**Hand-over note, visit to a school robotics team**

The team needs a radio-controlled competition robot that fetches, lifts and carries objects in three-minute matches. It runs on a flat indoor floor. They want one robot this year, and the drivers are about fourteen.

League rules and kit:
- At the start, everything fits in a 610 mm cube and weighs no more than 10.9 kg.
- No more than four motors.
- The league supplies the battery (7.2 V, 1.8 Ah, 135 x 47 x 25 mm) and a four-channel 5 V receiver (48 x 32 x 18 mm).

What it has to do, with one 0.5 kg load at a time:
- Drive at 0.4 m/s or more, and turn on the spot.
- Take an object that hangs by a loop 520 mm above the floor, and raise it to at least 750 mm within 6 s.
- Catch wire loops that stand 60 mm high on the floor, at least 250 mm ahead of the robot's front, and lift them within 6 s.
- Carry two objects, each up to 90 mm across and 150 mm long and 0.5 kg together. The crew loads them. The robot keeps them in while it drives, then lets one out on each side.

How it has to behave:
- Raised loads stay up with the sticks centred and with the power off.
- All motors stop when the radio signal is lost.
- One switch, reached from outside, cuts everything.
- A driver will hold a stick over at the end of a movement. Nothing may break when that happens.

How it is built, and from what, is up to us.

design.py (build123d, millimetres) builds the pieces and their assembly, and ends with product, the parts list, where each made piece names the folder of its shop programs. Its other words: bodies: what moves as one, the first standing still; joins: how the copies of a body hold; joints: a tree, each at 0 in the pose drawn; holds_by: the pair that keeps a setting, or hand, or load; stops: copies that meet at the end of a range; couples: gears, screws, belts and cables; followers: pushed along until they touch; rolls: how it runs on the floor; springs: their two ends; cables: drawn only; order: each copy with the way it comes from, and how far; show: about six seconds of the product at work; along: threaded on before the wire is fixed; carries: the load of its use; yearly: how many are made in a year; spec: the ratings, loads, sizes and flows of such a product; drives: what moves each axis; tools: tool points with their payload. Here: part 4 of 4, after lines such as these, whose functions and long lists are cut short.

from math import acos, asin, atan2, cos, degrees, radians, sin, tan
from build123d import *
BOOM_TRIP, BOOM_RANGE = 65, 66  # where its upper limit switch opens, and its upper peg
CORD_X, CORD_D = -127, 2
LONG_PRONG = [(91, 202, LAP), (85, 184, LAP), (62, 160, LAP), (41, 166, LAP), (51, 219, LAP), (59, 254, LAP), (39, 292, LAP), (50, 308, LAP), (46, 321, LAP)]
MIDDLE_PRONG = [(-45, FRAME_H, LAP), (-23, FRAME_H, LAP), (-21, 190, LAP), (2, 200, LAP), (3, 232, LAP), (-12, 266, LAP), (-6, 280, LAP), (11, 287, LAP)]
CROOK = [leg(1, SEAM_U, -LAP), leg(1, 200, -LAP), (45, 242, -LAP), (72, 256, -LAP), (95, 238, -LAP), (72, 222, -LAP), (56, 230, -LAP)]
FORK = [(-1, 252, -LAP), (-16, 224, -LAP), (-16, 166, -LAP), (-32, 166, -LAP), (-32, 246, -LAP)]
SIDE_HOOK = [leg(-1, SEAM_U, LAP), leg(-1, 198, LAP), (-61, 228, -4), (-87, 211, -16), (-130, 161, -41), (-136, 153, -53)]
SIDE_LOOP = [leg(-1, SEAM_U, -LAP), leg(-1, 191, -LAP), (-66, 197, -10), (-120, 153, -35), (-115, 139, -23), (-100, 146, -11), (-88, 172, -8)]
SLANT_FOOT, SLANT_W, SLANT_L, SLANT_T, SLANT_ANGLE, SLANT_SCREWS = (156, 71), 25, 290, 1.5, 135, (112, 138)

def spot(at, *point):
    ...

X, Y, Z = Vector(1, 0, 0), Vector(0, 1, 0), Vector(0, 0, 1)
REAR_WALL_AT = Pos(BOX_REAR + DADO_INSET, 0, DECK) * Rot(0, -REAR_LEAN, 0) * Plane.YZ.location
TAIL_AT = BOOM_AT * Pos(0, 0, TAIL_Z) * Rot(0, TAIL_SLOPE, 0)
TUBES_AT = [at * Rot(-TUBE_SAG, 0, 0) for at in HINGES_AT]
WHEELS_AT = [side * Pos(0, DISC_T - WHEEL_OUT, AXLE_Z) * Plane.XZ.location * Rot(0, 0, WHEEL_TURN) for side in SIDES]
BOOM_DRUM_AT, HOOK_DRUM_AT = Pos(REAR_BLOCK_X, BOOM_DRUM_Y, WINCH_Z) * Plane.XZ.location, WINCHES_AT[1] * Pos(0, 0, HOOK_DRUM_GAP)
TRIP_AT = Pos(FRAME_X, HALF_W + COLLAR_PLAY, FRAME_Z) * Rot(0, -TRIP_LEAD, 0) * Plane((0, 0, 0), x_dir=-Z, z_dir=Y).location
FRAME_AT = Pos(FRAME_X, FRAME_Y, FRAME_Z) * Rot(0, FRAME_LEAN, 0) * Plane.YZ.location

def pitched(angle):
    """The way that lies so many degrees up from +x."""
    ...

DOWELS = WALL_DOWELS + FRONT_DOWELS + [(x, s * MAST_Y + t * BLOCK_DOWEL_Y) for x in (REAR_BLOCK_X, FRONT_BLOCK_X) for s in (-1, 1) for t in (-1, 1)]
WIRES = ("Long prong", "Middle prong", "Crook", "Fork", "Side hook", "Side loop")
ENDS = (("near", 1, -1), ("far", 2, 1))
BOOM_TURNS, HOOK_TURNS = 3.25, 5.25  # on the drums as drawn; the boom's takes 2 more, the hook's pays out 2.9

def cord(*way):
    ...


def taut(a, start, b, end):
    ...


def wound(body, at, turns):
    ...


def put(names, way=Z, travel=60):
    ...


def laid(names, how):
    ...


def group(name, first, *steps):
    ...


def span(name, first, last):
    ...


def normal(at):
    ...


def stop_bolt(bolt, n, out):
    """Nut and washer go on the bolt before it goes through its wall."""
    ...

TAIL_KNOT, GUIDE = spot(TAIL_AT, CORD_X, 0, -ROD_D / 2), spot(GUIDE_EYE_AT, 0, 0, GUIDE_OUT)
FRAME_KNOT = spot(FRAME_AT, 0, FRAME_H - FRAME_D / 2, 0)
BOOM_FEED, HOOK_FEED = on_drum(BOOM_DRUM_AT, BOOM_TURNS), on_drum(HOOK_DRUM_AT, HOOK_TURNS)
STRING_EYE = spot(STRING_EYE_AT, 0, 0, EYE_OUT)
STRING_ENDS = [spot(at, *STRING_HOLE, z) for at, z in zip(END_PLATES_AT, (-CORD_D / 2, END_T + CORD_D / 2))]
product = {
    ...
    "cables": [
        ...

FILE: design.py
        # braided polyester cord
        wound("boom drum", BOOM_DRUM_AT, BOOM_TURNS), wound("hook drum", HOOK_DRUM_AT, HOOK_TURNS),
        cord(("boom drum", BOOM_FEED, (-0.6, 0, 1)), ("boom", TAIL_KNOT, (-0.05, 0, 1))),
        cord(("hook drum", HOOK_FEED, GUIDE - HOOK_FEED), ("chassis", GUIDE, Z), ("hook frame", FRAME_KNOT, FRAME_KNOT - GUIDE)),
        # the strings are nylon, which gives 0.1 mm a newton; each is set by a rolling hitch, and may be 3 mm short before its tube meets the stop bolt. The far one is doubled
        *[taut("boom", STRING_EYE + X * aside, f"{end} tube", STRING_ENDS[n - 1] + X * aside) for (end, n, s), aside in zip((*ENDS, ENDS[1]), (0, -CORD_D / 2, CORD_D / 2))],
    ],
    "order": [
        {"put": ["Base plate-1"]}, put(span("Dowel", 1, len(DOWELS))), put("Screw eye-3", Y),
        *[put([f"Castor {part}-{n}" for part in ("plate", "fork", "wheel")], -Z) for n in (1, 2)], put(span("Castor screw", 1, 8), -Z),

        put(span("Spacer", 1, 8)),
        *[step for n in (1, 2) for step in (
            group(f"controller {n}", f"Controller board-{n}",
                  put([f"Speed controller-{n}", f"Supply connector-{n}"] + span("Power connector", 2 * n - 1, 2 * n) + span("Servo connector", 2 * n - 1, 2 * n) + span("Limit connector", 2 * n - 1, 2 * n))),
            put(f"@controller {n}"))],
        put(span("Board screw", 1, 8)), put("Terminal block-1"), put(span("Terminal screw", 1, 2)), put(span("Screw eye", 1, 2)),
        put("Foam pad-1"), put("Receiver-1"), laid(["Receiver strap-1"], "tied"),

        # each mast is bolted between its blocks on the bench, and the three go onto their dowels as one
        *[step for end, n, s in ENDS for step in (
            group(f"{end} mast", f"Rear mast block-{n}", put(span("Mast washer", 2 * n - 1, 2 * n), -X), put(span("Mast bolt", 2 * n - 1, 2 * n), -X, 130), put(f"Mast-{n}", X, 90),
                  put(f"Front mast block-{n}", X), put(span("Mast washer", 2 * n + 3, 2 * n + 4), X), put(span("Mast nut", 2 * n - 1, 2 * n), X)),
            put(f"@{end} mast"))],
        put(span("Block screw", 1, 8), -Z),
        *[step for end, n, s in ENDS for step in (put(span("Corner brace", 2 * n - 1, 2 * n), Y * s), put(span("Brace screw", 8 * n - 7, 8 * n), Y * s))],
        group("aerial", "Aerial strip-1", laid(["Aerial-1"], "threaded")), put("@aerial", -Y), laid(span("Aerial tie", 1, 2) + span("Mast tie", 1, 2), "tied"),

        group("spindle", "Coupling-1", put("Spindle-1", -Y), put("Coupling set screw-2"), put("Spindle bush-2", -Y, 260), put("Post tee-2", -Y, 260),
              put("Boom drum-1", -Y, 130), put("Drum set screw-1"), put("Spindle bush-1", -Y), put("Post tee-1", -Y)),
        put(span("Winch post", 1, 2)), put("@spindle", Z, 60), laid(span("Post tie", 1, 2), "tied"),
        put("Low tube-1", Z, 100), put(span("Low tube screw", 1, 2), -Z), put(span("Low tube nut", 1, 2), Z, 12),

        *[group(f"{end} drive", f"Motor bracket-{n}", put([f"Wheel motor-{n}", f"Wheel motor shaft-{n}"], Y * -s), put(span("Motor screw", 4 * n - 3, 4 * n), Y * s)) for end, n, s in ENDS],
        group("limit 1", "Wall bracket-1", put(["Limit switch-1", "Limit lever-1"], Y), put(span("Switch screw", 1, 2), Y), put(span("Switch nut", 1, 2), -Y, 8)),
        *[group(f"limit {n + 1}", f"Switch plate-{n}", put([f"Limit switch-{n + 1}", f"Limit lever-{n + 1}"], Y), put(span("Switch plate screw", 2 * n - 1, 2 * n), Y)) for n in (1, 2, 3)],
        group("panel", "Switch panel-1", put(["Main switch-1", "Fuse holder-1"], Y)),
        group("near side", "Near wall-1", put("@near drive", -Y), put(span("Bracket bolt", 1, 4), -Y), put(span("Bracket washer", 1, 4), Y), put(span("Bracket nut", 1, 4), Y),
              *stop_bolt("Tube stop bolt-1", 3, -Y)),
        group("far side", "Far wall-1", put("@far drive", Y), put(span("Bracket bolt", 5, 8), Y), put(span("Bracket washer", 5, 8), -Y), put(span("Bracket nut", 5, 8), -Y),
              put("Pivot bush-1", -Y), put("@panel", Y), put(span("Panel screw", 1, 4), Y), put("@limit 2", Y), put(span("Limit screw", 3, 4), Y),
              put("Tall strip-1", Y), put(span("Strip washer", 1, 2), Y), put(span("Strip bolt", 1, 2), Y), put(span("Strip washer", 3, 4), -Y), put(span("Strip nut", 1, 2), -Y),
              *stop_bolt("Tube stop bolt-2", 4, Y)),
        group("front", "Front wall-1", put(["Corner block-1", "End block-1"], -X), put(span("Front screw", 1, 4), X),
              group("wide strip", "Wide strip-1", put("White knob screw-1", Y), put("White knob-1", -Y)), put("@wide strip", Y), put(span("Strip screw", 1, 2), Y),
              *stop_bolt("Frame stop bolt-1", 1, X), *stop_bolt("Frame stop bolt-2", 2, X),
              put("Guide eye-1", X), put("Guide washer-1", -X, 20), put("Guide nut-1", -X, 20), put("Pivot bush-2", X), put("@limit 1", X), put(span("Limit screw", 1, 2), X)),
        put("@near side"), put("@far side"), put("@front", Z, 200), put(span("Wall screw", 1, 9) + span("Block screw", 9, 10), -Z),
        put("Rear wall-1", spot(REAR_WALL_AT, 0, 1, 0) - REAR_WALL_AT.position, 170),

        group("hook winch", "Winch bracket-1", put(["Winch motor-2", "Winch motor shaft-2"], X), put(span("Winch screw", 5, 8), -X), put("Hook drum-1", -X), put("Drum set screw-2")),
        put("@hook winch", X, 80), put(span("Winch foot screw", 1, 2)),
        put("Stop block-1", X), put(span("Stop screw", 1, 2), X), put("Feeler-1"),
        group("hooks", "Hook frame-1", *[put(f"{name}-1", normal(FRAME_AT) * (1 if points[0][2] > 0 else -1), 120) for name, points in zip(WIRES, (LONG_PRONG, MIDDLE_PRONG, CROOK, FORK, SIDE_HOOK, SIDE_LOOP))],
              put("Collar-1", -Y), put("Collar-2", Y), put(span("Collar set screw", 1, 2), Z, 10)),
        {"put": ["@hooks"], "path": [Y * -21, pitched(45) * 200]}, put("Pivot block-1", -Y), put(span("Pivot screw", 1, 2), -Y), put("Collar-3", -Y), put("Collar set screw-3", Z, 10),
        group("post", "Spring post-1", put("Post nut-1", -Y)), group("lever", "Trip lever-1", put("@post", Y)), put("@lever", Y), put("Lever set screw-1", spot(TRIP_AT, -1, 0, 0) - TRIP_AT.position, 20), put("Frame spring-1", Y, 30),
        group("strut", "Strut-1", put("Blue knob screw-1", Y), put("Blue knob-1", -Y)), put("@strut", X), put("Tab screw-1", X), put("Strip screw-5", -Y, 20),
        {"put": ["Slanted strip-1"], "path": [pitched(SLANT_ANGLE) * 120, Z * 200]}, put(span("Strip screw", 3, 4), Y, 20),

        *[step for end, n, s in ENDS for step in (
            group(f"{end} tube", f"Tipping tube-{n}", {"put": span("Tube screw", 2 * n - 1, 2 * n), "path": [normal(TUBES_AT[n - 1]) * 20, spot(TUBES_AT[n - 1], 0, -120, 0) - TUBES_AT[n - 1].position]},
                  put([f"Hinge-{n}", f"Hinge strap-{n}"], -normal(TUBES_AT[n - 1])), put([f"Tube nut-{n}", f"Eye nut-{n}"], -normal(TUBES_AT[n - 1])),
                  put(f"End plate-{n}", spot(TUBES_AT[n - 1], 0, 1, 0) - TUBES_AT[n - 1].position), put(f"Tube tape-{n}", -normal(TUBES_AT[n - 1]))),
            put(f"@{end} tube", Z, 60), put(span("Hinge screw", 2 * n - 1, 2 * n), Y * s),
            *[{"put": span(name, 2 * n - 1, 2 * n), "path": [Y * -8 * s, Z * -25, X * 80, Z * 180]} for name in ("Hinge washer", "Hinge nut")], put(f"Return spring-{n}", Y * -s, 30))],
        group("boom pipe", "Boom pipe-1", put("Boom key-1", -X)),
        group("boom", "Boom tee-1", put("Pivot stub-1", -Y), put("Pivot stub-2", Y), put("Torque tube-1", Y, 120), put("@boom pipe", X), put("Elbow-1", X), put("Tip tee-1", -Z),
              put("Screw eye-4", -Z), put("Tail rod-1"), laid(["Lashing-1"], "wound"), put("Tail pipe-1", spot(TAIL_AT, -1, 0, 0) - TAIL_AT.position), put("Mast tee-1", -Y), put("Mast tee-2", Y, 150)),
        put("@boom"),
        group("upright", "Upright-1", put(span("Stop peg", 1, 2), Y), put("@limit 3", Y), put(span("Limit screw", 5, 6), Y)),
        put("@upright", Y), put(span("Upright screw", 1, 4), Y), put("Rest pin-1", X, 140), put("@limit 4", -Z, 30), put(span("Limit screw", 7, 8), Y),
        group("boom motor", "Motor plate-1", put(["Winch motor-1", "Winch motor shaft-1"], Y), put(span("Winch screw", 1, 4), -Y)),
        put("@boom motor", Y), put(span("Motor plate screw", 1, 2), Y), put("Coupling set screw-1"),

        *[step for end, n, s in ENDS for step in (
            put(f"Hub-{n}", Y * s), put(f"Hub set screw-{n}", spot(WHEELS_AT[n - 1], 0, 1, 0) - WHEELS_AT[n - 1].position, 20),
            group(f"{end} wheel", f"Wheel disc-{n}", laid([f"Tread-{n}"], "wound"), laid([f"Lacing-{n}"], "threaded")),
            put(f"@{end} wheel", Y * s), put(span("Wheel screw", 4 * n - 3, 4 * n), Y * s))],
        put("Battery-1", Z, 200), laid(span("Battery strap", 1, 2), "tied"), put("Battery plug-1", Z, 30),
    ],
    "show": [
        {"move": {"roll": 250, "hook frame": 85}, "seconds": 2},
        {"move": {"hook frame": 20}, "seconds": 1.2},
        {"move": {"roll": 0, "hook frame": 0}, "seconds": 1},
        {"move": {"boom": BOOM_TRIP}, "seconds": 1.6},
        {"move": {"boom": 0}, "seconds": 1.2},
    ],
    "spec": {
        "size": [610, 480, 575], "volts": 7.2,
        "grams": 7000,
    },
    "carries": [{"on": ["Tip tee-1"], "newtons": 5}, {"on": ["Crook-1"], "newtons": 5}],
}
